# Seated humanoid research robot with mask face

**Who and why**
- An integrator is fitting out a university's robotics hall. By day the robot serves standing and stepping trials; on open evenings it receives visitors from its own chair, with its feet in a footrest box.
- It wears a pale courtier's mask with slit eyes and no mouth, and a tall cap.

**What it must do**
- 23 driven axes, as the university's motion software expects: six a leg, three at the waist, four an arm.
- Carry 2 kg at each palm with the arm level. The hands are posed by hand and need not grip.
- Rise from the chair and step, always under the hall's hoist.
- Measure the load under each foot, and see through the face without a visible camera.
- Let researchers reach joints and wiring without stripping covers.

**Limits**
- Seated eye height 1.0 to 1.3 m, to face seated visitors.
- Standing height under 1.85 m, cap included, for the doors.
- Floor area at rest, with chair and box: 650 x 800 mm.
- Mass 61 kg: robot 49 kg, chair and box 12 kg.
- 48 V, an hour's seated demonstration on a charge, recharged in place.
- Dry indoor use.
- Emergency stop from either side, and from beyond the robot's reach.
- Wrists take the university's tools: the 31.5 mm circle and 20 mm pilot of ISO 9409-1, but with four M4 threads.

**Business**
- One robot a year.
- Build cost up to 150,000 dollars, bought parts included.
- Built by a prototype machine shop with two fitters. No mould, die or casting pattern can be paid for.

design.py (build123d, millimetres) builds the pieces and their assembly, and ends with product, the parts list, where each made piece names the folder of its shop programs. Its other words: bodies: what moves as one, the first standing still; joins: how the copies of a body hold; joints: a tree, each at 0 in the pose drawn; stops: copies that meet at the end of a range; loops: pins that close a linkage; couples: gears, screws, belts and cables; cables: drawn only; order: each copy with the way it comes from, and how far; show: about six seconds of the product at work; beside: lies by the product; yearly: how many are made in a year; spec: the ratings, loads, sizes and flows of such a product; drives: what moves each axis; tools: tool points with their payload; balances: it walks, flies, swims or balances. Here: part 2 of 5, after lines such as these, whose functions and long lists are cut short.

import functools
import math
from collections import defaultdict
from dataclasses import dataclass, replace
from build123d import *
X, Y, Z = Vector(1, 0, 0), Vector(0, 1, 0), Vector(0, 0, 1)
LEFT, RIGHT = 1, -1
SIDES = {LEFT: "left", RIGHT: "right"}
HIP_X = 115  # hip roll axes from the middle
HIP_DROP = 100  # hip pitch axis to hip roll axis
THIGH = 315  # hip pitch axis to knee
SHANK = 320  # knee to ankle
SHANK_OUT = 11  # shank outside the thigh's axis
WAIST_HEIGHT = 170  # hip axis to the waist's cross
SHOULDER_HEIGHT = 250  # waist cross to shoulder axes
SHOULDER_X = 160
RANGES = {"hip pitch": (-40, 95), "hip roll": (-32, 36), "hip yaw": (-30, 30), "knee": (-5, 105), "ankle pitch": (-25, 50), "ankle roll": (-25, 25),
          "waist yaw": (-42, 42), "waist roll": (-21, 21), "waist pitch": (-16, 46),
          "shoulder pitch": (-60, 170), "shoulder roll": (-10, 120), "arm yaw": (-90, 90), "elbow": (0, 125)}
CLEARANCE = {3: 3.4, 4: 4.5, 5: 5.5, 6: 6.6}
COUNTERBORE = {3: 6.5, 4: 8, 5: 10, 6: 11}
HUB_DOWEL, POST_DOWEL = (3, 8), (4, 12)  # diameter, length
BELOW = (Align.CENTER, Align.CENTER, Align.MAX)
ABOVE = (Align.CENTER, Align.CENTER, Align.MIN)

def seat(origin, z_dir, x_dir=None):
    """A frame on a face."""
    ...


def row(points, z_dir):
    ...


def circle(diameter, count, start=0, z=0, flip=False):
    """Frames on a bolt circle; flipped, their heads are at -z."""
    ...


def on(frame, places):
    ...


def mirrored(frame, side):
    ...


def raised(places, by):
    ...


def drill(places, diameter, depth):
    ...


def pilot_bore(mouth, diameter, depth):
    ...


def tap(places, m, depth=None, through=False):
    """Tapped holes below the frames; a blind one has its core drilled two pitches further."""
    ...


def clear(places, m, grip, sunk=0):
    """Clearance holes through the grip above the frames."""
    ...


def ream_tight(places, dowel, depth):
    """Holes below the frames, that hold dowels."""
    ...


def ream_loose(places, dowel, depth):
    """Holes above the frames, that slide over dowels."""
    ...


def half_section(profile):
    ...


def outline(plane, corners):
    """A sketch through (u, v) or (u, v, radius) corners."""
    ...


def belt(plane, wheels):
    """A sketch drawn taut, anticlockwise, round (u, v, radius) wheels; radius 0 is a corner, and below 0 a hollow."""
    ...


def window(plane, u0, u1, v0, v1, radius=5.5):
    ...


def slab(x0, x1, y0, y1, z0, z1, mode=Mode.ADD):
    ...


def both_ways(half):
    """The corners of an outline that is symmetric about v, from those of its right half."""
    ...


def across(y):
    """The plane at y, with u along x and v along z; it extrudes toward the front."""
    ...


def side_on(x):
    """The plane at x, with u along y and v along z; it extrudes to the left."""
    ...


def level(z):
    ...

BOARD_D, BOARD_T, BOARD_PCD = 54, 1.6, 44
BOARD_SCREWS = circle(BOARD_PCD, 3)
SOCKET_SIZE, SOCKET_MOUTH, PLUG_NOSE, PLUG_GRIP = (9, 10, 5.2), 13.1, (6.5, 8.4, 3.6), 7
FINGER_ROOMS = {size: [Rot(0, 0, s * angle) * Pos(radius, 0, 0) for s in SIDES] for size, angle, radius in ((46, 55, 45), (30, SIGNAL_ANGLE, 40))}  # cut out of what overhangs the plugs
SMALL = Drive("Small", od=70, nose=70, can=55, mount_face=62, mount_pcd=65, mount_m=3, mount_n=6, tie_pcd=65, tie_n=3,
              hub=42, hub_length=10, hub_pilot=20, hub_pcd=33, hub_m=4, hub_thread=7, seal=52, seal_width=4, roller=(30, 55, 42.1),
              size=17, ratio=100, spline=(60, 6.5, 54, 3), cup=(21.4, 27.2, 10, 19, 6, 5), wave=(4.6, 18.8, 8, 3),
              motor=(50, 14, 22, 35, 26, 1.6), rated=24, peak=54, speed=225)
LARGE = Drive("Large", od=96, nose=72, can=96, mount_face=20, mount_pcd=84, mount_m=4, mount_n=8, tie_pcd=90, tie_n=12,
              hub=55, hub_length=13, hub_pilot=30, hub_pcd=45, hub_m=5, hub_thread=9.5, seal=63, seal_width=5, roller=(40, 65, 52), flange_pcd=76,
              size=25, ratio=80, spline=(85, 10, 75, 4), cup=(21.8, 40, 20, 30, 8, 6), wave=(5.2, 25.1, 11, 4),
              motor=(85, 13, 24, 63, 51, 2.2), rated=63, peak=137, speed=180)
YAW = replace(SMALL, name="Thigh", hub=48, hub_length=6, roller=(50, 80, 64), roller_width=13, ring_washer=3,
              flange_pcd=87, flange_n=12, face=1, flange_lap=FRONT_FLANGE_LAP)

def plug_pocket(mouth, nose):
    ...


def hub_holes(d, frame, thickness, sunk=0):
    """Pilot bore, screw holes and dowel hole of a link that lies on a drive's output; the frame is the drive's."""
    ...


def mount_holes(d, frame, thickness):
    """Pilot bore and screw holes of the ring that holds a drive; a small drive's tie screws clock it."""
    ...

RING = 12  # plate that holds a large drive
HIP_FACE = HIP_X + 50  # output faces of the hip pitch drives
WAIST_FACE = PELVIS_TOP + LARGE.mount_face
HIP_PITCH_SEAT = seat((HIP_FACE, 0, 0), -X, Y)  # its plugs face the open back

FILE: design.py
# =====================================================================================================
# Hip and thigh
# =====================================================================================================
ROLL_FACE = 52  # output of the hip roll drive, behind the thigh's axis
HIP_ARM_T, LARGE_BOSS = 12, 33
THIGH_ARM_T, THIGH_GRIP, THIGH_HALF, THIGH_FILLET, YAW_RING_T = 15, 10, 38, 12, 16
YAW_MOUNT = 91  # hip roll axis to the yaw drive's mounting face
HIP_ROLL_SEAT = seat((HIP_X, ROLL_FACE, -HIP_DROP), -Y, -X)  # in the pelvis's frame
THIGH_HUB = seat((0, ROLL_FACE, 0), -Y, -Z)  # from the hip roll axis
HIP_YAW_SEAT = seat((0, 0, -YAW_MOUNT - SMALL.mount_face), Z, -Y)
KNEE_FACE = 30  # the knee's output, from the shank's middle
KNEE_TOP = THIGH - HIP_DROP - YAW_MOUNT - SMALL.mount_face  # the yaw drive's output above the knee
KNEE_HUB = seat((0, 0, KNEE_TOP), Z, -X)  # from the knee, on the thigh's axis
KNEE_SEAT = seat((SHANK_OUT + KNEE_FACE, 0, 0), -X, Z)
KNEE_PLATE_T, KNEE_HALF, KNEE_RIB, SMALL_BOSS, HOLLOW = 8, 36, (9.5, 12), 26, 8
KNEE_CAP_AF, KNEE_CAP_DEPTH, KNEE_CAP_TURN = 90, 18, 30


def make_hip_bracket(side):
    """Hangs on the hip pitch hub and holds the roll drive."""
    back = ROLL_FACE - LARGE.mount_face + RING
    low, high, outer = -HIP_DROP - 22, -HIP_DROP + 44, HIP_FACE + HIP_ARM_T
    with BuildPart() as bracket:
        extrude(belt(side_on(HIP_FACE), [(0, 0, LARGE_BOSS), (8, low + 12, 12), (back, low, 0), (back, high + HOLLOW, 0)]), HIP_ARM_T)
        extrude(belt(across(back), [(HIP_X, -HIP_DROP, LARGE.od / 2), (HIP_FACE, low - 12, -12), (outer, low, 0), (outer, high + HOLLOW, 0),
                                    (HIP_FACE, high + HOLLOW, 0), (HIP_FACE - HOLLOW, high + HOLLOW - 1, -HOLLOW)]), RING)
        extrude(belt(side_on(outer), [(4, -50, 12), (11, -96, 8)]), -HIP_ARM_T, mode=Mode.SUBTRACT)
        hub_holes(LARGE, HIP_PITCH_SEAT, HIP_ARM_T)
        mount_holes(LARGE, HIP_ROLL_SEAT, RING)
        if side == RIGHT:
            mirror(about=Plane.YZ, mode=Mode.REPLACE)
    return bracket.part


def make_thigh_bracket():
    """Hangs on the hip roll hub and holds the yaw drive."""
    half, back, top = THIGH_HALF, ROLL_FACE + THIGH_ARM_T, YAW_RING_T - YAW_MOUNT
    with BuildPart() as bracket:
        extrude(belt(across(back), [(0, 0, LARGE_BOSS), (-half, top + THIGH_FILLET, 0), (-half, -YAW_MOUNT, 0), (half, -YAW_MOUNT, 0), (half, top + THIGH_FILLET, 0)]), THIGH_ARM_T)
        extrude(belt(level(-YAW_MOUNT), [(0, 0, half), (half, back, 0), (-half, back, 0)]), YAW_RING_T)
        extrude(outline(side_on(-half), [(ROLL_FACE - 2 * THIGH_FILLET, top), (ROLL_FACE, top, THIGH_FILLET), (ROLL_FACE, top + THIGH_FILLET), (back, top + THIGH_FILLET),
                                         (back, -YAW_MOUNT), (ROLL_FACE - 2 * THIGH_FILLET, -YAW_MOUNT)]), 2 * half, dir=X)
        hub_holes(LARGE, THIGH_HUB, THIGH_ARM_T, THIGH_ARM_T - THIGH_GRIP)
        mount_holes(YAW, HIP_YAW_SEAT, YAW_RING_T)
    return bracket.part


def make_knee_bracket():
    """Hangs on the hip yaw hub and holds the knee drive; turned round for the right leg. A rib runs along each side of the hub's screws."""
    inner, half, under = SHANK_OUT + KNEE_FACE - LARGE.mount_face, KNEE_HALF, KNEE_TOP - KNEE_PLATE_T
    rib, low = half - KNEE_RIB[0], under - KNEE_RIB[1]
    with BuildPart() as bracket:
        extrude(belt(level(low), [(0, 0, half), (inner + RING, -half, 0), (inner + RING, half, 0)]), KNEE_TOP - low)
        extrude(outline(side_on(-half), both_ways([(rib, low - 1), (rib, under, 7.5)])), half + inner, dir=X, mode=Mode.SUBTRACT)
        extrude(belt(side_on(inner), [(0, 0, LARGE.od / 2), (half + HOLLOW, low - 4, -HOLLOW), (half, KNEE_TOP, 0), (-half, KNEE_TOP, 0),
                                      (-half - HOLLOW, low - 4, -HOLLOW)]), RING)
        hub_holes(YAW, KNEE_HUB, KNEE_PLATE_T)
        mount_holes(LARGE, KNEE_SEAT, RING)
    return bracket.part


def make_knee_cap():
    """The pale six-sided cap on the left knee drive's board cover; z = 0 lies on that cover."""
    with BuildPart() as cap:
        for z, size in ((0, KNEE_CAP_AF), (4, KNEE_CAP_AF), (KNEE_CAP_DEPTH, 0.55 * KNEE_CAP_AF)):
            with BuildSketch(level(z)):
                RegularPolygon(size / 2, 6, major_radius=False, rotation=30)
        loft(ruled=True)
        drill(on(Rot(0, 0, -KNEE_CAP_TURN), raised(BOARD_SCREWS, KNEE_CAP_DEPTH)), COUNTERBORE[3], KNEE_CAP_DEPTH)  # to the cover's screws
        for size, spots in FINGER_ROOMS.items():
            drill(on(Rot(0, 0, -KNEE_CAP_TURN), raised(spots, KNEE_CAP_DEPTH)), size, KNEE_CAP_DEPTH)  # to the plugs, on the thigh's side
    return cap.part


# =====================================================================================================
# The cross joint of ankles and waist, with its cranks and rods. Its origin is the cross's centre
# =====================================================================================================
CROSS = (26, 50, 22)
CROSS_PLAY = 0.2
PIN, PIN_PLAY, PIN_BORE = 10, 0.02, 10.01  # f7 in the bushes; both bores are reamed right through, and the roll pins stop on the pitch pin
PIN_END, PIN_FLATS, PIN_FLAT_LENGTH, PULLER_M = 5, 8, 3.5, 4  # each pin stands out, with two flats that lie along its lock screw, and a thread to pull it by
PIN_HEAD, PIN_HEAD_PLAY = 14, 0.05  # the pitch pin's head stops on the fork
LOCK_M, LOCK_GRIP, LOCK_Y = 4, 4, 19  # the pins slide in, and a screw through each draws it against the cross
PITCH_LOCK, ROLL_LOCKS = seat((0, 0, 0), -Z), {s: seat((0, s * LOCK_Y, 0), X) for s in SIDES}
BUSH_OD, BUSH_LENGTH, BUSH_FLANGE, BUSH_FLANGE_T = 12, 9, 18, 1  # ISO 3547, in an H7 seat
CHEEK_T, CHEEK_RADIUS, CHEEK_HEIGHT, CHEEK_HALF, DOWEL_DEPTH = 10, 12, 50, 26, 7
CHEEK_NECK, CHEEK_FOOT = -16, -39  # it is narrow enough to swing into the fork, and widens between these heights
FORK_X, CHEEK_Y = CROSS[0] / 2 + BUSH_FLANGE_T, CROSS[1] / 2 + BUSH_FLANGE_T  # inner faces of the two forks
POST_Y, POST_T, POST_BAR = 50, 12, 9
PITCH_PIN_HALF, ROLL_PIN_FOOT = FORK_X + CHEEK_T + PIN_HEAD_PLAY, PIN / 2
PINS = {"Pitch pin": (-PITCH_PIN_HALF, 0, PITCH_PIN_HALF + PIN_END), "Front roll pin": (ROLL_PIN_FOOT, LOCK_Y, CHEEK_Y + CHEEK_T + PIN_END),
        "Rear roll pin": (ROLL_PIN_FOOT, LOCK_Y, POST_Y + POST_T / 2 + PIN_END)}  # tip, lock screw and outer end, from the cross's centre
CRANK_FACE, CRANK_RADIUS, CRANK_T, CRANK_BOSS = 42, 50, 8, 14
BALL, BALL_WIDTH, BALL_NECK, BALL_FOOT, BALL_BORE = 15, 20, 7.5, 11, 5
EYE, EYE_WIDTH, EYE_STUD, EYE_M, ROD_START, ROD_D, LOCK_NUT = 23, 7, 34, 6, 22, 10, 3
WEB_T, WEB_Y = 8, CRANK_FACE - SMALL.mount_face  # the plate that holds the two drives, and its back face
CHEEK_SCREWS = row([(x, CHEEK_Y + CHEEK_T / 2, -CHEEK_HEIGHT) for x in (-13, 13)], -Z)
CHEEK_DOWELS = row([(x, CHEEK_Y + CHEEK_T / 2, -CHEEK_HEIGHT) for x in (-21.5, 21.5)], -Z)
POST_SCREWS = row([(x, POST_Y, -CHEEK_HEIGHT) for x in (-16, 16)], -Z)
BASE_SCREWS, BASE_DOWELS = [*CHEEK_SCREWS, *on(Rot(0, 0, 180), CHEEK_SCREWS), *POST_SCREWS], [*CHEEK_DOWELS, *on(Rot(0, 0, 180), CHEEK_DOWELS)]
ANKLE_POST, WAIST_POST = (Pos(x, POST_Y, z) * Rot(0, 90 + lean, 0) for x, z, lean in ((CHEEK_HALF, 0, 0), (40, -7, 17)))  # a post's left end, square to its rod's mean lean
# With pitch and roll at any of their ends together, crank and rod stay 25 degrees or more from dead centre
ANKLE_DRIVES = {"upper": (0, 223, 234), "lower": (0, 145, 157)}  # x, height above the cross, rod's length
WAIST_DRIVE = (47, 104, 125)


def crank_seat(x, z):
    return seat((x, CRANK_FACE, z), -Y, Z)


def make_cross():
    with BuildPart() as cross:
        Box(CROSS[0] - CROSS_PLAY, CROSS[1] - CROSS_PLAY, CROSS[2])
        chamfer(cross.edges().filter_by(Axis.Z), 2)
        drill([seat((CROSS[0] / 2, 0, 0), X)], PIN_BORE, CROSS[0])
        drill([seat((0, CROSS[1] / 2, 0), Y)], PIN_BORE, CROSS[1])
        clear([PITCH_LOCK, *ROLL_LOCKS.values()], LOCK_M, PIN / 2 + LOCK_GRIP, sunk=LOCK_M)
    return cross.part


def pivot_pin_profile(name):
    (tip, _, end), shank = PINS[name], PIN - PIN_PLAY
    head = [(shank, end - PIN_END), (PIN_HEAD, end - PIN_END, 0.3), (PIN_HEAD, end, 0.5)] if name == "Pitch pin" else [(shank, end, 0.5)]
    return [(0, tip), (shank, tip, 0.8), *head, (0, end)]


def make_pivot_pin(name):
    _, lock, end = PINS[name]
    with BuildPart() as pin:
        revolve(half_section(pivot_pin_profile(name)), Axis.Z)
        for s in SIDES:
            slab(-PIN, PIN, s * PIN_FLATS / 2, s * PIN, end - PIN_FLAT_LENGTH, end, Mode.SUBTRACT)
        tap([seat((PIN / 2, 0, lock), X)], LOCK_M, PIN, through=True)
        tap([Pos(0, 0, end)], PULLER_M, 8)
    return pin.part


def make_bush():
    with BuildPart() as bush:
        revolve(half_section([(PIN + 0.02, -BUSH_FLANGE_T), (BUSH_FLANGE, -BUSH_FLANGE_T), (BUSH_FLANGE, 0), (BUSH_OD, 0),
                              (BUSH_OD, BUSH_LENGTH - BUSH_FLANGE_T, 0.4), (PIN + 0.02, BUSH_LENGTH - BUSH_FLANGE_T)]), Axis.Z)
    return bush.part


def cheek_outline(y):
    flank = [(CHEEK_HALF, -CHEEK_HEIGHT, 0), (CHEEK_HALF, CHEEK_FOOT, 0), (CHEEK_RADIUS + HOLLOW, CHEEK_NECK, -HOLLOW)]
    return belt(across(y), both_ways([*flank, (0, 0, CHEEK_RADIUS)]))


def cheek_holes(thickness):
    pilot_bore(seat((0, CHEEK_Y, 0), -Y), BUSH_OD, thickness)
    extrude(window(across(CHEEK_Y + thickness), -7, 7, 8 - CHEEK_HEIGHT, -26), thickness, mode=Mode.SUBTRACT)
    tap(CHEEK_SCREWS, 5)
    ream_tight(CHEEK_DOWELS, POST_DOWEL, DOWEL_DEPTH + 1)


def make_roll_cheek():
    with BuildPart() as cheek:
        extrude(cheek_outline(CHEEK_Y + CHEEK_T), CHEEK_T)
        cheek_holes(CHEEK_T)
    return cheek.part


def make_rod_post(end):
    """The rods' lower balls are screwed to its ends. It is one with the rear cheek, and so stands on two rows of screws."""
    back, foot = POST_Y + POST_T / 2, (CHEEK_HALF, -CHEEK_HEIGHT)
    if end is WAIST_POST:
        low, high = ((end * Pos(s * POST_BAR, 0, 0)).position for s in SIDES)
        face = belt(across(back), both_ways([(*foot, 0), (CHEEK_HALF + 11, CHEEK_FOOT, -11), (low.X, low.Z, 0), (high.X, high.Z, 0), (0, 0, CHEEK_RADIUS)]))
    else:
        face = outline(across(back), both_ways([foot, (CHEEK_HALF, CHEEK_RADIUS + 1, 6)]))
    with BuildPart() as post:
        extrude(face, POST_T, dir=-Y)
        extrude(cheek_outline(back - POST_T), back - POST_T - CHEEK_Y)
        cheek_holes(back - CHEEK_Y)
        tap([mirrored(end, s) for s in SIDES], 5)
        tap(POST_SCREWS, 5)
    return post.part


def make_crank():
    with BuildPart() as crank:
        extrude(belt(level(-CRANK_T), [(0, 0, 22), (CRANK_RADIUS, 0, 8)]), CRANK_T)
        with Locations((CRANK_RADIUS, 0, -CRANK_T)):
            Cylinder(6, CRANK_BOSS - CRANK_T, align=BELOW)
        hub_holes(SMALL, Pos(), CRANK_T)
        tap([Pos(CRANK_RADIUS, 0, 0)], 5, CRANK_BOSS, through=True)
    return crank.part


def make_rod(length):
    with BuildPart() as rod:
        with Locations((0, 0, ROD_START)):
            Cylinder(ROD_D / 2, length - 2 * ROD_START, align=ABOVE)
        tap([seat((0, 0, ROD_START), -Z), seat((0, 0, length - ROD_START), Z)], EYE_M, 15)
    return rod.part


def make_rod_end_eye():
    """Its stud lies along z and its bore along y."""
    with BuildPart() as eye:
        Cylinder(EYE / 2, EYE_WIDTH, rotation=(90, 0, 0))
        Cylinder(EYE_M / 2, EYE_STUD, align=ABOVE)
        Sphere(BALL / 2 + 0.03, rotation=(90, 0, 0), mode=Mode.SUBTRACT)
    return eye.part


def make_rod_end_ball():
    with BuildPart() as ball:
        Sphere(BALL / 2)
        waist = math.sqrt(BALL ** 2 - BALL_NECK ** 2) / 2
        revolve(half_section([(0, -BALL_WIDTH / 2), (BALL_FOOT, -BALL_WIDTH / 2), (BALL_NECK + 0.2, -waist - 0.2), (BALL_NECK + 0.2, waist + 0.2), (BALL_FOOT, BALL_WIDTH / 2), (0, BALL_WIDTH / 2)]), Axis.Z)
        Cylinder(BALL_BORE / 2 + 0.03, BALL_WIDTH, mode=Mode.SUBTRACT)
    return ball.part


def make_lock_nut():
    with BuildPart() as nut:
        with BuildSketch():
            RegularPolygon(5, 6, major_radius=False)
            Circle(EYE_M / 2, mode=Mode.SUBTRACT)
        extrude(amount=LOCK_NUT)
    return nut.part


# =====================================================================================================
# Shank, from the knee, and foot, from the ankle; for the left leg
# =====================================================================================================
KNEE_ARM_T, KNEE_ARM_HALF, KNEE_HUB_T, KNEE_POCKET = 24, 36, 12, 58
CALF, CALF_END, SHIN, SHIN_END, FORK_TOP = 43, -190, 31, -255, 42 - SHANK  # half widths, and where they end; the calf is 12 wider a side, round its drives
SHANK_FRONT, SHANK_BACK, SHANK_RAIL, SHANK_TOP, KNEE_ROOM = -48, 18, 6, -53, LARGE.od / 2 + 3
INSTEP = (-34, 12 - SHANK, -20)  # the hollow in the fork's front, for the roll cheek when the toes are up
SHANK_HUB = seat((KNEE_FACE, 0, 0), -X, -Z)
KNEE_OUTER, FORK_OUTER = KNEE_FACE + KNEE_ARM_T, FORK_X + CHEEK_T
SHANK_HOLES = row([(x, SHANK_FRONT, -59) for x in (26, 44)], -Y)  # at the knee arm's root
PANEL_T, RAIL_T, RAIL_WIDTH = 1.5, 2, 10
PANEL_SLOT, PANEL_ROSETTES = (-16, 16, -246, -243, 1.4), ((-136, 14), (-222, 22))  # each rosette: height, circle
PANEL_SCREWS = row([(s * x, SHANK_FRONT, z) for s in SIDES for x, z in ((39, -100), (39, -136), (39, -182), (33, -222), (27, -249))], -Y)
KNEE_HOOP_Z, KNEE_HOOP_H, ANKLE_HOOP_Z, ANKLE_HOOP_H, HOOP_WALL = -68, 22, 31 - SHANK, 32, 5
KNEE_HOOP_SCREWS = {x: row([(x, y, KNEE_HOOP_Z) for y in (-36, 6)], math.copysign(1, x) * X) for x in (KNEE_OUTER, -CALF)}
ANKLE_HOOP_SCREWS = {x: row([(x, y, ANKLE_HOOP_Z) for y in (-14, 4)], math.copysign(1, x) * X) for x in (FORK_OUTER, -FORK_OUTER)}
HOOP_GRIP, HOOP_BLOCK, HOOP_SLOT = 8, 20, (4, 18)
KNEE_PAD, KNEE_PAD_TURN, KNEE_PAD_AT, KNEE_PAD_T, PAD_ARM, PAD_GRIP = 50, 32, (-34, -62, 46), 4, 14, 8
PAD_SCREWS = row([(KNEE_FACE + 7, y, KNEE_ARM_HALF) for y in (-14, 14)], Z)
SOLE_T, TOE, HEEL, SOLE_HALF = 8, -125, 80, 50
SOLE_SENSOR, SENSOR_T, SENSOR_SPOTS = 20, 6, [(s * 32, y) for s in SIDES for y in (TOE + 24, HEEL - 20)]
SENSOR_GLUE = 0.05
TREAD_TOP, TREAD_T, PAD_T = -CHEEK_HEIGHT - SOLE_T - SENSOR_GLUE - SENSOR_T, 4, 2  # the tread floats under the sole, and bears on the load cells alone
ANKLE_HEIGHT = TREAD_T + PAD_T - TREAD_TOP
GUIDE, GUIDE_PLAY, GUIDE_HEAD, GUIDE_LENGTH = 8, 0.1, 14, 21.5
GUIDE_FLOAT, CUSHION_T = 2, 3  # a foam washer under each head takes up 0.5 of scatter either way, and keeps some 5 N on each cell
GUIDE_SPOTS = [Pos(s * 13, y, TREAD_TOP) for s in SIDES for y in (TOE + 15, HEEL - 11)]
GROMMET = (3, 6.5, 9)  # bore, stem, flange
AMPLIFIER, AMPLIFIER_Y, EAR, EAR_T = (26, 36, 10), -75, 8, 2
AMPLIFIER_SEAT = Pos(0, AMPLIFIER_Y, -CHEEK_HEIGHT) * Rot(0, 0, 90)


def ears(size):
    """The two screws of a bought unit's case."""
    return [Pos(s * (size[0] + EAR) / 2, 0, 0) for s in SIDES]


def shank_front():
    bottom = -SHANK - CHEEK_RADIUS
    taper = [(CALF, CALF_END, 60), (SHIN, SHIN_END), (FORK_OUTER, FORK_TOP + 8, 12), (FORK_OUTER, bottom), (FORK_X, bottom), (FORK_X, FORK_TOP, 7.5)]
    return outline(across(KNEE_ARM_HALF), [(KNEE_FACE, KNEE_ARM_HALF), (KNEE_OUTER, KNEE_ARM_HALF), (KNEE_OUTER, -82), (CALF, -102, 12), *both_ways(taper),
                                           (-CALF, SHANK_TOP, 5), (-4, SHANK_TOP, 12), (KNEE_FACE, -28, 12)])


def make_shank(side):
    """One channel with a web for the two ankle drives, the knee arm above and the ankle's fork below."""
    reach = 2 * KNEE_OUTER
    upper, lower = (z - SHANK for _, z, _ in ANKLE_DRIVES.values())
    with BuildPart() as shank:
        extrude(shank_front(), KNEE_ARM_HALF - SHANK_FRONT)
        extrude(belt(side_on(-KNEE_OUTER), [(0, -SHANK, CHEEK_RADIUS), (SHANK_BACK, SHIN_END, 0), (SHANK_BACK + 20, -62, -20), (KNEE_ARM_HALF, -22, 0), (KNEE_ARM_HALF, 22, 0),
                                            (22, KNEE_ARM_HALF, 0), (-22, KNEE_ARM_HALF, 0), (-KNEE_ARM_HALF, 22, 0), (-KNEE_ARM_HALF - 20, -22, -20),
                                            (SHANK_FRONT, -56, 0), (SHANK_FRONT, SHIN_END, 0), INSTEP]), reach, mode=Mode.INTERSECT)
        drill([seat((KNEE_FACE, 0, 0), X)], 2 * KNEE_ROOM, reach)
        drill([seat((KNEE_OUTER, 0, 0), X)], KNEE_POCKET, KNEE_ARM_T - KNEE_HUB_T)
        hub_holes(LARGE, SHANK_HUB, KNEE_HUB_T)
        hollow = [(0, upper, CALF - SHANK_RAIL), (0, lower, CALF - SHANK_RAIL), (-15, -232, 11), (15, -232, 11), (0, lower, CALF - SHANK_RAIL)]
        extrude(belt(across(WEB_Y), hollow), -reach, mode=Mode.SUBTRACT)
        extrude(belt(across(WEB_Y - WEB_T), hollow), reach, mode=Mode.SUBTRACT)
        extrude(window(across(WEB_Y), -20, 20, -236, -216, 8), WEB_T, mode=Mode.SUBTRACT)
        for z in (upper, lower):
            mount_holes(SMALL, crank_seat(0, z), WEB_T)
        for s in SIDES:
            extrude(window(side_on(s * (CALF - SHANK_RAIL - 1)), -12, 8, lower + 5, upper - 18, 8), s * (SHANK_RAIL + 1), mode=Mode.SUBTRACT)
        drill([seat((FORK_OUTER, 0, -SHANK), X)], BUSH_OD, 2 * FORK_OUTER)
        drill(SHANK_HOLES, 4.2, 4)
        tap(PANEL_SCREWS, 3)
        tap(PAD_SCREWS, 3, 5)
        for places in KNEE_HOOP_SCREWS.values():
            tap(places, 4, 8)
        for places in ANKLE_HOOP_SCREWS.values():
            tap(places, 4, CHEEK_T, through=True)
        if side == RIGHT:
            mirror(about=Plane.YZ, mode=Mode.REPLACE)
    return shank.part


def make_shin_panel():
    face = across(SHANK_FRONT)
    with BuildPart() as panel:
        extrude(outline(face, both_ways([(SHIN, SHIN_END + 1, 3), (CALF + 1, CALF_END, 40), (CALF + 1, -90, 10), (CALF - 2, -80, 10), (CALF - 2, -62, 3)])), PANEL_T)
        for _, z, _ in ANKLE_DRIVES.values():
            drill([seat((0, SHANK_FRONT - PANEL_T, z - SHANK), -Y)], SMALL.can + 3, PANEL_T)
        extrude(window(face, *PANEL_SLOT), PANEL_T, mode=Mode.SUBTRACT)
        for z, size in PANEL_ROSETTES:
            centre = seat((0, SHANK_FRONT - PANEL_T, z), -Y, X)
            drill([centre], size / 2, PANEL_T)
            drill(on(centre, circle(size, 6)), 3.2, PANEL_T)
        clear(PANEL_SCREWS, 3, PANEL_T)
    return panel.part


def make_shin_rail():
    """The raised strip down each edge of the shin; turned over for the other edge."""
    edge = [(SHIN, SHIN_END + 1, 3), (CALF + 1, CALF_END, 40), (CALF + 1, -92, 3)]
    with BuildPart() as rail:
        extrude(outline(across(RAIL_T / 2), [*edge, *((x - RAIL_WIDTH, *rest) for x, *rest in reversed(edge))]), RAIL_T, dir=-Y)
        clear([seat((p.position.X, RAIL_T / 2, p.position.Z), -Y) for p in PANEL_SCREWS if p.position.X > 0], 3, RAIL_T)
    return rail.part


def make_knee_pad():
    """The square pad before the left knee, on an arm from the top of the shank."""
    x, y, z = KNEE_PAD_AT
    inner, outer, face = KNEE_FACE + 1, KNEE_FACE + 1 + PAD_ARM, y - KNEE_PAD_T
    with BuildPart() as pad:
        extrude(outline(level(KNEE_ARM_HALF), [(inner, 20, 3), (inner, y + PAD_ARM - 1, 6), (x, y + PAD_ARM - 1, 6), (x, y - 1), (outer, y - 1, 14), (outer, 20, 3)]), PAD_ARM, dir=Z)
        with BuildSketch(across(y)):
            with Locations((x, z)):
                RectangleRounded(KNEE_PAD, KNEE_PAD, 3, rotation=-KNEE_PAD_TURN)
        extrude(amount=KNEE_PAD_T)
        with BuildSketch(across(face)):
            with Locations((x, z)):
                RectangleRounded(KNEE_PAD, KNEE_PAD, 3, rotation=-KNEE_PAD_TURN)  # rim
                RectangleRounded(KNEE_PAD - 6, KNEE_PAD - 6, 1, rotation=-KNEE_PAD_TURN, mode=Mode.SUBTRACT)
                Circle(17)  # ring
                Circle(14, mode=Mode.SUBTRACT)
        extrude(amount=2.5)
        clear(PAD_SCREWS, 3, PAD_GRIP, sunk=PAD_ARM - PAD_GRIP)
    return pad.part


def make_hoop(screws, z, height, outside, front):
    """A guard round the front of the shank, with a lug on each side."""
    (left, right), back = outside, 12
    with BuildPart() as hoop:
        plan = level(z - height / 2)
        extrude(outline(plan, [(left, back, 2), (right, back, 2), (right, front, 32), (left, front, 32)]), height)
        (inner_left, inner_right), lug = screws, min(p.position.Y for places in screws.values() for p in places) - 6
        extrude(outline(plan, [(inner_left, back), (inner_right, back), (inner_right, lug), (right + HOOP_WALL, lug), (right + HOOP_WALL, front + HOOP_WALL, min(27, lug - front - 6)),
                               (left - HOOP_WALL, front + HOOP_WALL, min(27, lug - front - 6)), (left - HOOP_WALL, lug), (inner_left, lug)]), height, mode=Mode.SUBTRACT)
        for (x, places), wall in zip(screws.items(), outside):
            clear(places, 4, HOOP_GRIP, sunk=abs(wall - x) - HOOP_GRIP)
    return hoop.part


def make_knee_hoop():
    """The block on its outer lug hangs down on the left leg, and stands up on the right."""
    outer, low = KNEE_OUTER + 12, KNEE_HOOP_Z - KNEE_HOOP_H / 2
    with BuildPart() as hoop:
        add(make_hoop(KNEE_HOOP_SCREWS, KNEE_HOOP_Z, KNEE_HOOP_H, (outer, -CALF - 14), -76))
        extrude(window(level(low), KNEE_OUTER + 1, outer, -40, -16, 2), -HOOP_BLOCK)
    return hoop.part


def make_ankle_hoop():
    half, front, (width, height) = 42, -54, HOOP_SLOT
    with BuildPart() as hoop:
        add(make_hoop(ANKLE_HOOP_SCREWS, ANKLE_HOOP_Z, ANKLE_HOOP_H, (half, -half), front))
        with BuildSketch(across(front)):
            with Locations(*((x, ANKLE_HOOP_Z) for x in (-18, -6, 6, 18))):
                SlotOverall(height, width, rotation=90)
        extrude(amount=-2 * HOOP_WALL, mode=Mode.SUBTRACT)
    return hoop.part


def sole_plan(z):
    return outline(level(z), both_ways([(SOLE_HALF, TOE, 24), (SOLE_HALF, HEEL, 18)]))


def make_sole():
    with BuildPart() as sole:
        extrude(sole_plan(-CHEEK_HEIGHT - SOLE_T), SOLE_T)
        clear(BASE_SCREWS, 5, SOLE_T)
        ream_loose(BASE_DOWELS, POST_DOWEL, SOLE_T)
        drill(raised(GUIDE_SPOTS, -CHEEK_HEIGHT - TREAD_TOP), GUIDE + 0.02, SOLE_T)
        tap(on(AMPLIFIER_SEAT, ears(AMPLIFIER)), 3, SOLE_T, through=True)
        drill(row([(x, y, -CHEEK_HEIGHT) for x, y in SENSOR_SPOTS], Z), GROMMET[1], SOLE_T)  # the sensors' leads
    return sole.part


def make_grommet():
    bore, stem, flange = GROMMET
    with BuildPart() as grommet:
        revolve(half_section([(bore, 1 - SOLE_T), (stem, 1 - SOLE_T, 0.5), (stem, 0), (flange, 0), (flange, 1), (bore, 1, 0.5)]), Axis.Z)
    return grommet.part


def tread_layer(top, thickness):
    extrude(sole_plan(top - thickness), thickness)
    extrude(window(level(top), -22, 22, TOE + 45, HEEL - 40, 12), -thickness, mode=Mode.SUBTRACT)


def make_tread():
    with BuildPart() as tread:
        tread_layer(TREAD_TOP, TREAD_T)
        tap(GUIDE_SPOTS, 3, TREAD_T, through=True)
    return tread.part


def tread_guide_profile():
    head, shank = GUIDE_FLOAT - CHEEK_HEIGHT - TREAD_TOP, GUIDE - GUIDE_PLAY
    return [(CLEARANCE[3], 0), (shank, 0, 0.3), (shank, head), (GUIDE_HEAD, head, 0.3), (GUIDE_HEAD, GUIDE_LENGTH, 0.3), (CLEARANCE[3], GUIDE_LENGTH)]


def make_tread_guide():
    """Slides in the sole: it takes the shear, and its head keeps the tread on a lifted foot."""
    with BuildPart() as guide:
        revolve(half_section(tread_guide_profile()), Axis.Z)
    return guide.part


def make_sole_pad():
    with BuildPart() as pad:
        tread_layer(TREAD_TOP - TREAD_T, PAD_T)
    return pad.part


def make_case(size):
    """A bought unit in a plain case, standing on z = 0."""
    with BuildPart() as case:
        Box(*size, align=ABOVE)
        fillet(case.edges().filter_by(Axis.Z), min(size) / 8)
        with BuildSketch():
            SlotOverall(size[0] + 2 * EAR, EAR)
        extrude(amount=EAR_T)
        clear(ears(size), 3, EAR_T)
    return case.part


# =====================================================================================================
# Waist platform and torso. Their origin is the centre of the waist's cross
# =====================================================================================================
PLATFORM_RADIUS, PLATFORM_T, PLATFORM_SINK = 43, WAIST_HEIGHT - CHEEK_HEIGHT - WAIST_FACE, 16
PLATFORM_HUB = seat((0, 0, WAIST_FACE - WAIST_HEIGHT), -Z, X)
RIM_HOLES = [Rot(0, 0, angle) * seat((0, -PLATFORM_RADIUS, -CHEEK_HEIGHT - 8), -Y) for angle in (-54, -8, 8, 54)]
LEAN_STOP_T, ROLL_STOP_FOOT = 12, 8  # the waist's two stops
ROLL_STOP_SCREWS = row([(s * 35, 0, -CHEEK_HEIGHT) for s in SIDES], Z)
TORSO_HALF, SIDE_T = 87, 6  # inside the side plates
TORSO_FRONT, TORSO_WAIST_BACK, TORSO_BACK = -44, 38, 120
BASE_Z, BASE_T, DECK_Z, DECK_T, SHELF_Z, SHELF_T, TOP_Z, TOP_T = 52, 10, 143, 6, 197, 8, 298, 10
SHOULDER_FACE = SHOULDER_X - 50  # outputs of the shoulder pitch drives
SHOULDER_SEAT = Pos(SHOULDER_FACE, 0, SHOULDER_HEIGHT) * Rot(30, 0, 0) * seat((0, 0, 0), -X, -Z)  # its plugs face the shelf's opening
CHEEK_X = SHOULDER_FACE - SMALL.mount_face - WEB_T / 2  # middle of the plates that hold them
TOP_HALF, NECK_Y, TOP_BACK = 90, 18, 44
REAR_Z, REAR_T = 158, 3
WEB_MID = WEB_Y - WEB_T / 2
FORK_SCREWS = {s: row([(s * (FORK_X + CHEEK_T / 2), y, BASE_Z) for y in (-12, 12)], Z) for s in SIDES}
FORK_HALF, FORK_DOWELS = 26, {s: row([(s * (FORK_X + CHEEK_T / 2), y, BASE_Z) for y in (-21, 21)], Z) for s in SIDES}
PITCH_STOP_SCREWS = row([(0, y, BASE_Z) for y in (-10, 26)], Z)
BASE_SIDE_SCREWS = {s: row([(s * TORSO_HALF, y, BASE_Z + BASE_T / 2) for y in (-36, 28)], s * X) for s in SIDES}
WEB_SIDE_SCREWS = {s: row([(s * TORSO_HALF, WEB_MID, z) for z in (71, 135)], s * X) for s in SIDES}
SHELF_SIDE_SCREWS = {s: row([(s * TORSO_HALF, y, SHELF_Z + SHELF_T / 2) for y in (-34, 20, 104)], s * X) for s in SIDES}
WEB_BASE_SCREWS = row([(x, WEB_MID, BASE_Z + BASE_T) for x in (-6, 6)], -Z)
DECK_SCREWS = row([(x, WEB_MID, DECK_Z) for x in (-14, 14)], Z)
DECK_SIDE_SCREWS = {s: row([(s * TORSO_HALF, 28, DECK_Z + DECK_T / 2)], s * X) for s in SIDES}
CHEEK_LOW_SCREWS = {s: row([(s * CHEEK_X, y, SHELF_Z + SHELF_T) for y in (-34, 34)], -Z) for s in SIDES}
CHEEK_TOP_SCREWS = {s: row([(s * CHEEK_X, y, TOP_Z) for y in (-34, 34)], Z) for s in SIDES}
BAR_SCREWS = row([(x, TORSO_FRONT, BASE_Z + BASE_T / 2) for x in (-60, 60)], -Y)
LUG_X = 74  # the shackle's hole, between the two screws

LUG_SCREWS = {s: row([(s * x, TORSO_FRONT, TOP_Z + TOP_T / 2) for x in (LUG_X - 10, LUG_X + 10)], -Y) for s in SIDES}
CHEST_SCREWS = row([(x, TORSO_FRONT, z) for x in (-20, 20) for z in (SHELF_Z + SHELF_T / 2, TOP_Z + TOP_T / 2)], -Y)
REAR_SCREWS = row([(x, TORSO_BACK, SHELF_Z + SHELF_T / 2) for x in (-36, 36)], Y)
BUMPER_SCREWS = {s: row([(s * (TORSO_HALF + SIDE_T), y, 178) for y in (56, 74)], s * X) for s in SIDES}
NECK_SCREWS = on(Pos(0, NECK_Y, TOP_Z + TOP_T), [Pos(s * x, y) for s in SIDES for x, y in ((15, -26), (31, -4))])
BATTERY, BATTERY_Y, STRAP_T, STRAP_WIDTH, STRAP_FOOT = (132, 75, 112), 82, 1.5, 30, 18
BATTERY_SEAT = Pos(0, BATTERY_Y, SHELF_Z + SHELF_T)
OUTLET, OUTLET_Y, OUTLET_ROOM = (32, 18, 26), 26, 4  # the pack's socket hangs through a slot in the shelf that is open to the back
BATTERY_MOUTH = Pos(0, OUTLET_Y - OUTLET[1] / 2, -18) * Rot(0, 0, -90)  # it faces forward, under the shelf
BATTERY_NOSE, BATTERY_GRIP = (12, 22, 9), (22, 26, 13)
CHARGE_SOCKET, CHARGE_AT = (15, 9), (26, 56)  # on the pack's left side, behind the strap
STRAP_SCREWS = row([(s * (BATTERY[0] / 2 + STRAP_T + STRAP_FOOT - 6.5), BATTERY_Y, SHELF_Z + SHELF_T) for s in SIDES], Z)
POWER_BOARD, POWER_BOARD_AT, SPACER = (110, 56), (-26, 8), (6, 5)
POWER_SCREWS = [Pos(POWER_BOARD_AT[0] + s * (POWER_BOARD[0] / 2 - 5), POWER_BOARD_AT[1] + t * (POWER_BOARD[1] / 2 - 5), DECK_Z + DECK_T) for s in SIDES for t in SIDES]
BUSES, BUS_PITCH = ("left knee", "right knee", "right hip", "right arm", "left arm", "left hip", "waist"), 13
POWER_SOCKETS = {name: (BUS_PITCH * (k - len(BUSES) // 2), -19) for k, name in enumerate(BUSES)} | {
    "hub": (-28, 24), "stop": (-5, 24), "coil": (3, 24), "chopper": (15, 23.5), "thermostat": (25.2, 8), "battery": (28, 21), "logic": (40, 23), "contactor": (47, 9)}
RECEIVER, RECEIVER_SEAT = (40, 26, 16), seat((-52, 58, SHELF_Z), -Z, X)  # under the shelf
CONTACTOR, CONTACTOR_AT, CONTACTOR_FOOT = (36, 40, 34), (60, 2), 3
STUD, STUD_Y, STUD_COVER = (8, 4), 10, (7, 1.5)  # its main terminals; the room under their cover, and its wall
CONTACTOR_SCREWS = [Pos(CONTACTOR_AT[0], CONTACTOR_AT[1] + s * 26, DECK_Z + DECK_T) for s in SIDES]
IMU, IMU_Y = (24, 24, 10), -24
IMU_SEAT = Pos(0, IMU_Y, SHELF_Z + SHELF_T)
STOP_Y, STOP_Z, STOP_THREAD, STOP_HOLE, STOP_DEPTH, STOP_NUT = 102, 181, 16, 16.2, 28, (20, 4)  # a stop button on each side, behind the bumper
STOP_SCREWS = {s: row([(s * (TORSO_HALF + SIDE_T), y, STOP_Z - 17) for y in (STOP_Y - 11, STOP_Y + 11)], s * X) for s in SIDES}
CHEST_HALF, CHEST_LOW, CHEST_HIGH, CHEST_FRONT, CHEST_T, CHEST_PLATE_T = 56, 152, 320, -100, 1.2, 8
CHEST_GRIP = 3.5
FAN, FAN_T, FAN_Z, FAN_PITCH, FAN_HUB, FAN_BLADES = 70, 15, 266, 61.5, 24, 9
BEZEL_HALF, BEZEL_LOW, BEZEL_HIGH, BEZEL_CORNER, BEZEL_T, BEZEL_GRIP = 54, 205, 318, 12, 5, 2
COMPUTER, COMPUTER_Z, COMPUTER_BOARD_T = (90, 64, 30), 276, 6
COMPUTER_SCREWS = [Pos(s * (COMPUTER[0] / 2 - 4), t * (COMPUTER[1] / 2 - 5)) for s in SIDES for t in SIDES]
USB_NOSE, USB_GRIP = (6.5, 8.3, 2.5), (20, 12, 6.5)  # USB-C
COMPUTER_PORTS = {name: Pos(x, -COMPUTER[1] / 2, 10) * Rot(0, 0, -90) for name, x in (("camera", -27), ("hub", -9), ("12 V", 9), ("inertial unit", 27))}  # facing down
CAN_HUB, CAN_HUB_Z = (90, 36, 28), 176
CASE_SCREWS = {s: row([(s * (CHEST_HALF - CHEST_T), TORSO_FRONT - CHEST_PLATE_T / 2, z) for z in (CHEST_LOW + 14, 256)], s * X) for s in SIDES}
COMPUTER_SEAT = seat((0, TORSO_FRONT - CHEST_PLATE_T, COMPUTER_Z), -Y, X)
CAN_HUB_SEAT = seat((0, TORSO_FRONT - CHEST_PLATE_T, CAN_HUB_Z), -Y, X)
FAN_SEAT = seat((0, CHEST_FRONT + CHEST_T, FAN_Z), -Y, X)


def square(pitch):
    return [Pos(s * pitch / 2, t * pitch / 2) for s in SIDES for t in SIDES]


def each(screws):
    return [*screws[LEFT], *screws[RIGHT]]


def make_waist_platform():
    with BuildPart() as platform:
        extrude(belt(level(WAIST_FACE - WAIST_HEIGHT), [(0, 0, PLATFORM_RADIUS), (20, POST_Y, 8), (-20, POST_Y, 8)]), PLATFORM_T)
        hub_holes(LARGE, PLATFORM_HUB, PLATFORM_T, PLATFORM_SINK)
        clear(BASE_SCREWS, 5, PLATFORM_T - PLATFORM_SINK, PLATFORM_SINK)
        ream_loose(BASE_DOWELS, POST_DOWEL, DOWEL_DEPTH)
        tap(ROLL_STOP_SCREWS, 4)
        drill(RIM_HOLES, 4.2, 4)
    return platform.part


def on_slope(angle, along, height):
    """A place on a face that passes the cross's centre at this height, and is turned anticlockwise about it."""
    place = Vector(along, height).rotate(Axis.Z, angle)
    return place.X, place.Y


def make_roll_stop():
    """A saddle under the cross: the forks' round ends land on its slopes, whatever the pitch"""
    (inner, top), edge = (on_slope(-RANGES["waist roll"][1], along, -CHEEK_RADIUS) for along in (FORK_X - 2, FORK_X + CHEEK_T + 4))
    half, foot = PLATFORM_RADIUS - 2, ROLL_STOP_FOOT - CHEEK_HEIGHT
    with BuildPart() as stop:
        extrude(outline(across(LEAN_STOP_T / 2), both_ways([(half, -CHEEK_HEIGHT), (half, foot), (edge[0], foot, 5.5), edge, (inner, top)])), LEAN_STOP_T, dir=-Y)
        clear(ROLL_STOP_SCREWS, 4, ROLL_STOP_FOOT)
    return stop.part


def make_pitch_stop():
    """Hangs between the forks: its slopes land on the roll cheeks' round tops, whatever the roll"""
    (back, forward), near, far = RANGES["waist pitch"], CHEEK_Y - 2, CHEEK_Y + CHEEK_T + 3
    slopes = [on_slope(-angle, along, CHEEK_RADIUS) for angle, along in ((forward, -far), (forward, -near), (back, near), (back, far))]
    with BuildPart() as stop:
        extrude(outline(side_on(-LEAN_STOP_T / 2), [*slopes, (slopes[-1][0], BASE_Z), (slopes[0][0], BASE_Z)]), LEAN_STOP_T, dir=X)
        tap(PITCH_STOP_SCREWS, 5)
    return stop.part


def make_waist_fork():
    with BuildPart() as fork:
        extrude(belt(side_on(FORK_X), [(0, 0, CHEEK_RADIUS), (FORK_HALF, BASE_Z - 10, 0), (FORK_HALF, BASE_Z, 0), (-FORK_HALF, BASE_Z, 0), (-FORK_HALF, BASE_Z - 10, 0)]), CHEEK_T)
        pilot_bore(seat((FORK_X, 0, 0), -X), BUSH_OD, CHEEK_T)
        tap(FORK_SCREWS[LEFT], 5)
        ream_tight(FORK_DOWELS[LEFT], POST_DOWEL, DOWEL_DEPTH + 1)
    return fork.part


def make_torso_base():
    with BuildPart() as base:
        slab(-TORSO_HALF, TORSO_HALF, TORSO_FRONT, TORSO_WAIST_BACK, BASE_Z, BASE_Z + BASE_T)
        for s in SIDES:
            extrude(window(level(BASE_Z), *sorted((s * 36, s * 70)), -14, 24, 8), BASE_T, mode=Mode.SUBTRACT)
        clear([*each(FORK_SCREWS), *PITCH_STOP_SCREWS], 5, BASE_T)
        ream_loose(each(FORK_DOWELS), POST_DOWEL, BASE_T)
        clear(WEB_BASE_SCREWS, 4, BASE_T)
        tap([*each(BASE_SIDE_SCREWS), *BAR_SCREWS], 4)
    return base.part


def make_torso_web():
    """Holds the two drives that lean the waist."""
    with BuildPart() as web:
        slab(-TORSO_HALF, TORSO_HALF, WEB_Y - WEB_T, WEB_Y, BASE_Z + BASE_T, DECK_Z)
        for s in SIDES:
            mount_holes(SMALL, crank_seat(s * WAIST_DRIVE[0], WAIST_DRIVE[1]), WEB_T)
        tap([*each(WEB_SIDE_SCREWS), *WEB_BASE_SCREWS, *DECK_SCREWS], 4, 9.5)
    return web.part


def make_torso_side():
    with BuildPart() as plate:
        face, top = side_on(TORSO_HALF), SHELF_Z + SHELF_T + 2
        extrude(outline(face, [(TORSO_FRONT, BASE_Z - 2, 3), (TORSO_WAIST_BACK, BASE_Z - 2, 3), (TORSO_WAIST_BACK, REAR_Z, 10), (TORSO_BACK, REAR_Z, 10), (TORSO_BACK, top, 3), (TORSO_FRONT, top, 3)]), SIDE_T)
        for opening in ((-12, 26, 70, 134), (-32, 26, 158, 190), (STOP_Y - 12, STOP_Y + 12, STOP_Z - 11, STOP_Z + 12)):
            extrude(window(face, *opening, 8), SIDE_T, mode=Mode.SUBTRACT)
        clear([*BASE_SIDE_SCREWS[LEFT], *WEB_SIDE_SCREWS[LEFT], *SHELF_SIDE_SCREWS[LEFT]], 4, SIDE_T)
        clear(DECK_SIDE_SCREWS[LEFT], 3, SIDE_T)
        tap(BUMPER_SCREWS[LEFT], 4, SIDE_T, through=True)
        tap(STOP_SCREWS[LEFT], 3, SIDE_T, through=True)
    return plate.part


def make_torso_deck():
    with BuildPart() as deck:
        slab(-TORSO_HALF, TORSO_HALF, TORSO_FRONT, TORSO_WAIST_BACK, DECK_Z, DECK_Z + DECK_T)
        extrude(window(level(DECK_Z), -64, 12, -8, 26, 8), DECK_T, mode=Mode.SUBTRACT)
        clear(DECK_SCREWS, 4, DECK_T)
        tap(each(DECK_SIDE_SCREWS), 3, 7)
        tap([*POWER_SCREWS, *CONTACTOR_SCREWS], 3, DECK_T, through=True)
    return deck.part


def make_torso_shelf():
    """Carries the shoulders and the battery."""
    with BuildPart() as shelf:
        slot, slot_end = OUTLET[0] / 2 + OUTLET_ROOM, BATTERY_Y + OUTLET_Y - OUTLET[1] / 2 - OUTLET_ROOM
        extrude(outline(level(SHELF_Z), both_ways([(TORSO_HALF, TORSO_FRONT), (TORSO_HALF, TORSO_BACK), (slot, TORSO_BACK, 3), (slot, slot_end, 5)])), SHELF_T, dir=Z)
        extrude(window(level(SHELF_Z), -30, 30, -11, 42, 8), SHELF_T, mode=Mode.SUBTRACT)
        clear(each(CHEEK_LOW_SCREWS), 4, SHELF_T)
        tap([*each(SHELF_SIDE_SCREWS), *CHEST_SCREWS[::2], *REAR_SCREWS], 4)
        tap(STRAP_SCREWS, 4, SHELF_T, through=True)
        tap([*on(IMU_SEAT, ears(IMU)), *on(RECEIVER_SEAT, ears(RECEIVER))], 3, SHELF_T, through=True)
    return shelf.part


def make_shoulder_cheek():
    with BuildPart() as cheek:
        slab(CHEEK_X - WEB_T / 2, CHEEK_X + WEB_T / 2, -42, 42, SHELF_Z + SHELF_T, TOP_Z)
        mount_holes(SMALL, SHOULDER_SEAT, WEB_T)
        tap([*CHEEK_LOW_SCREWS[LEFT], *CHEEK_TOP_SCREWS[LEFT]], 4)
    return cheek.part


def make_torso_top():
    with BuildPart() as top:
        extrude(outline(level(TOP_Z), both_ways([(TOP_HALF, TORSO_FRONT), (TOP_HALF, -28, 4), (52, 4, 12), (52, TOP_BACK, 6)])), TOP_T)
        drill([Pos(0, NECK_Y - 4, TOP_Z + TOP_T)], 34, TOP_T)  # cables
        clear(each(CHEEK_TOP_SCREWS), 4, TOP_T)
        tap(CHEST_SCREWS[1::2], 4)
        tap(each(LUG_SCREWS), 5)
        tap(NECK_SCREWS, 4, TOP_T, through=True)
    return top.part


def make_lifting_lug():
    with BuildPart() as lug:
        face = across(TORSO_FRONT)
        extrude(outline(face, [(CHEST_HALF + 1.5, 272, 3), (92, 272, 3), (90, 306, 8), (80, 334, 4), (CHEST_HALF + 1.5, 322, 3)]), SIDE_T)
        extrude(window(face, 64, 84, 279, 293, 4), SIDE_T, mode=Mode.SUBTRACT)
        drill([seat((LUG_X, TORSO_FRONT - SIDE_T, 318), -Y)], 12.5, SIDE_T)  # for the hoist's shackle
        clear(LUG_SCREWS[LEFT], 5, SIDE_T)
    return lug.part


def make_belly_bar():
    with BuildPart() as bar:
        extrude(outline(level(BASE_Z - 2), both_ways([(TORSO_HALF - 2, TORSO_FRONT), (TORSO_HALF - 2, TORSO_FRONT - 12, 8)])), 22)
        clear(BAR_SCREWS, 4, 7.5, sunk=4.5)
    return bar.part


def make_arm_bumper():
    inner = TORSO_HALF + SIDE_T
    with BuildPart() as bumper:
        extrude(outline(across(82), [(inner, 160), (inner + 14, 138, 3), (inner + 42, 144, 4), (inner + 30, 190, 4), (inner, 194)]), 34)
        clear(BUMPER_SCREWS[LEFT], 4, 10, sunk=34)
    return bumper.part


def make_stop_plate():
    """A panel thin enough for the stop button's nut."""
    face = TORSO_HALF + SIDE_T
    with BuildPart() as plate:
        extrude(window(side_on(face), STOP_Y - 17, STOP_Y + 17, REAR_Z + 1, STOP_Z + 15, 5), REAR_T)
        drill([seat((face + REAR_T, STOP_Y, STOP_Z), X)], STOP_HOLE, REAR_T)
        clear(STOP_SCREWS[LEFT], 3, REAR_T)
    return plate.part


def make_battery_gate():
    """With this off, the strap eased and the plug pulled, the battery slides out to the back."""
    with BuildPart() as plate:
        extrude(window(across(TORSO_BACK + REAR_T), -46, 46, SHELF_Z - 3, SHELF_Z + 32, 4), REAR_T)
        clear(REAR_SCREWS, 4, REAR_T)
    return plate.part


def make_stop_button():
    """z = 0 is the panel's face."""
    with BuildPart() as button:
        revolve(half_section([(0, -STOP_DEPTH), (STOP_THREAD, -STOP_DEPTH), (STOP_THREAD, 0), (20, 0), (20, 5, 1), (13, 5), (13, 13), (30, 13, 1.5), (30, 27, 5), (0, 27)]), Axis.Z)
    return button.part


def make_battery_strap():
    half, top, r = BATTERY[0] / 2 + 0.5, BATTERY[2], STRAP_T
    with BuildPart() as strap:
        inside = [(half + r + STRAP_FOOT, 0), (half, 0, 2 * r), (half, top, r)]
        outside = [(half + r, top + r, 2 * r), (half + r, r, r), (half + r + STRAP_FOOT, r)]
        extrude(outline(across(STRAP_WIDTH / 2), both_ways(inside) + both_ways(outside[::-1])[::-1]), STRAP_WIDTH)
        clear([Pos(p.position.X, 0, 0) for p in STRAP_SCREWS], 4, STRAP_T)
    return strap.part


def make_battery():
    with BuildPart() as pack:
        Box(*BATTERY, align=ABOVE)
        fillet(pack.edges().filter_by(Axis.Y), 5)
        with Locations(seat((BATTERY[0] / 2, *CHARGE_AT), X)):
            Cylinder(CHARGE_SOCKET[0] / 2, CHARGE_SOCKET[1], align=ABOVE)
        with Locations((0, OUTLET_Y, 0)):
            Box(*OUTLET, align=BELOW)
        plug_pocket(BATTERY_MOUTH, BATTERY_NOSE)
    return pack.part


def make_power_board():
    with BuildPart() as board:
        Box(*POWER_BOARD, BOARD_T, align=ABOVE)
        drill([Pos(p.position.X - POWER_BOARD_AT[0], p.position.Y - POWER_BOARD_AT[1], BOARD_T) for p in POWER_SCREWS], 3.2, BOARD_T)
    return board.part


def make_contactor():
    with BuildPart() as contactor:
        Box(*CONTACTOR, align=ABOVE)
        Box(14, 62, CONTACTOR_FOOT, align=ABOVE)
        clear([Pos(0, p.position.Y - CONTACTOR_AT[1], 0) for p in CONTACTOR_SCREWS], 3, CONTACTOR_FOOT)
        with Locations(*((0, s * STUD_Y, CONTACTOR[2]) for s in SIDES)):
            Cylinder(STUD[0] / 2, STUD[1], align=ABOVE)
    return contactor.part


def make_contactor_cover():
    """Clips on once the leads are bolted, before the shelf goes over it; a wall parts the two terminals."""
    room, wall = STUD_COVER
    with BuildPart() as cover:
        Box(CONTACTOR[0], CONTACTOR[1], room + wall, align=ABOVE)
        for s in SIDES:
            slab(-CONTACTOR[0] / 2, CONTACTOR[0] / 2 - wall, s * wall / 2, s * (CONTACTOR[1] / 2 - wall), 0, room, Mode.SUBTRACT)
    return cover.part


def make_chest_plate():
    face = across(TORSO_FRONT)
    with BuildPart() as plate:
        slab(CHEST_T - CHEST_HALF, CHEST_HALF - CHEST_T, TORSO_FRONT - CHEST_PLATE_T, TORSO_FRONT, CHEST_LOW, CHEST_HIGH - 4)
        extrude(window(face, -35, 35, 207, 290, 8), CHEST_PLATE_T, mode=Mode.SUBTRACT)
        extrude(window(face, -30, 30, 166, 186, 8), CHEST_PLATE_T, mode=Mode.SUBTRACT)
        clear(CHEST_SCREWS, 4, CHEST_GRIP, sunk=CHEST_PLATE_T - CHEST_GRIP)
        tap([*on(COMPUTER_SEAT, COMPUTER_SCREWS), *on(CAN_HUB_SEAT, ears(CAN_HUB))], 3, CHEST_PLATE_T, through=True)
        tap(each(CASE_SCREWS), 3)
    return plate.part


CASE_BEND, VENT = 1.2, (5, 36)
CASE_VENTS = [(y, z) for y in (-84, -74, -64) for z in (230, 280)]
CASE_PORT = (-14, 14, CHEST_LOW + 8, CHEST_LOW + 20, 2)


def make_chest_case():
    """Folded from one sheet: front, two sides and top; open below for the cables."""
    h, t, r, relief = CHEST_HALF, CHEST_T, CASE_BEND, CHEST_T + CASE_BEND
    with BuildPart() as case:
        extrude(outline(level(CHEST_LOW), [*both_ways([(h, TORSO_FRONT - 0.5), (h, CHEST_FRONT, r + t)]), *both_ways([(h - t, TORSO_FRONT - 0.5), (h - t, CHEST_FRONT + t, r)])[::-1]]),
                CHEST_HIGH - relief - 1.5 - CHEST_LOW, dir=Z)
        extrude(outline(side_on(relief + 1.5 - h), [(CHEST_FRONT, CHEST_HIGH - 8), (CHEST_FRONT, CHEST_HIGH, r + t), (TORSO_FRONT, CHEST_HIGH), (TORSO_FRONT, CHEST_HIGH - t),
                                                    (CHEST_FRONT + t, CHEST_HIGH - t, r), (CHEST_FRONT + t, CHEST_HIGH - 8)]), 2 * (h - relief - 1.5), dir=X)
        drill(raised([FAN_SEAT], t), FAN - 4, t)
        clear(on(FAN_SEAT, square(FAN_PITCH)), 3, t)
        extrude(window(across(CHEST_FRONT + t), *CASE_PORT), t, mode=Mode.SUBTRACT)
        for y, z in CASE_VENTS:
            extrude(window(side_on(-h), y - VENT[0] / 2, y + VENT[0] / 2, z - VENT[1] / 2, z + VENT[1] / 2, 2), 2 * h, mode=Mode.SUBTRACT)
        clear(each(CASE_SCREWS), 3, t)
    return case.part


def make_chest_bezel():
    """The raised panel round the fan, under the fan's screws."""
    on_case = FAN_SEAT * Pos(0, 0, CHEST_T)
    with BuildPart() as bezel:
        extrude(window(across(CHEST_FRONT), -BEZEL_HALF, BEZEL_HALF, BEZEL_LOW, BEZEL_HIGH, BEZEL_CORNER), BEZEL_T)
        fillet(bezel.faces().sort_by(Axis.Y)[0].edges(), 3)
        drill(raised([on_case], BEZEL_T), FAN - 4, BEZEL_T)
        clear(on(on_case, square(FAN_PITCH)), 3, BEZEL_GRIP, sunk=BEZEL_T - BEZEL_GRIP)
    return bezel.part


def make_fan():
    """z = 0 is its front."""
    with BuildPart() as fan:
        with BuildSketch():
            RectangleRounded(FAN, FAN, 4)
            Circle(FAN / 2 - 2, mode=Mode.SUBTRACT)
        extrude(amount=-FAN_T)
        with Locations((0, 0, -1)):
            Cylinder(FAN_HUB / 2, FAN_T - 1, align=BELOW)
        with Locations(*[p * Rot(0, 0, 18) * Rot(40, 0, 0) for p in circle(42, FAN_BLADES, 0, -6)]):
            Box(21, 10, 1)
        with Locations(*circle(44, 4, 45, -FAN_T)):
            Box(26, 3, 2, align=ABOVE)  # struts
        drill(square(FAN_PITCH), 3, FAN_T)
    return fan.part


def make_computer():
    """Carrier board, graphics processor module and finned sink, as sold. Its sockets have 50 mm below them for their plugs."""
    with BuildPart() as computer:
        Box(COMPUTER[0], COMPUTER[1], COMPUTER_BOARD_T, align=ABOVE)
        Box(72, COMPUTER[1], 14, align=ABOVE)
        with GridLocations(7, 1, 11, 1):
            Box(2, 56, COMPUTER[2], align=ABOVE)
        clear(COMPUTER_SCREWS, 3, COMPUTER_BOARD_T)
        for name, port in COMPUTER_PORTS.items():
            plug_pocket(port, PLUG_NOSE if name == "12 V" else USB_NOSE)
    return computer.part


# =====================================================================================================
# Arm, for the left side: from the shoulder's centre, then from the elbow's
# =====================================================================================================
ARM_T, RING_OFFSET, SMALL_RING = 8, 21, 38  # a ring stands clear of the hub screws of the drive before it
OUTPUT_OFFSET = SMALL.mount_face - RING_OFFSET
YOKE_HUB = seat((SHOULDER_FACE - SHOULDER_X, 0, 0), -X, Y)
SHOULDER_ROLL_SEAT = seat((0, -OUTPUT_OFFSET, 0), Y, X)
ARM_PLATE_HUB = seat((0, -OUTPUT_OFFSET, 0), Y, -Z)
ARM_MOUNT, ARM_RING_T, ARM_HALF = 105, 12, 41
ARM_YAW_SEAT = seat((0, 0, -ARM_MOUNT - SMALL.mount_face), Z, Y)
ARM_PLATE_T, ARM_PLATE_BOSS, ARM_BAR = 12, 2, 16  # the middle bar's width
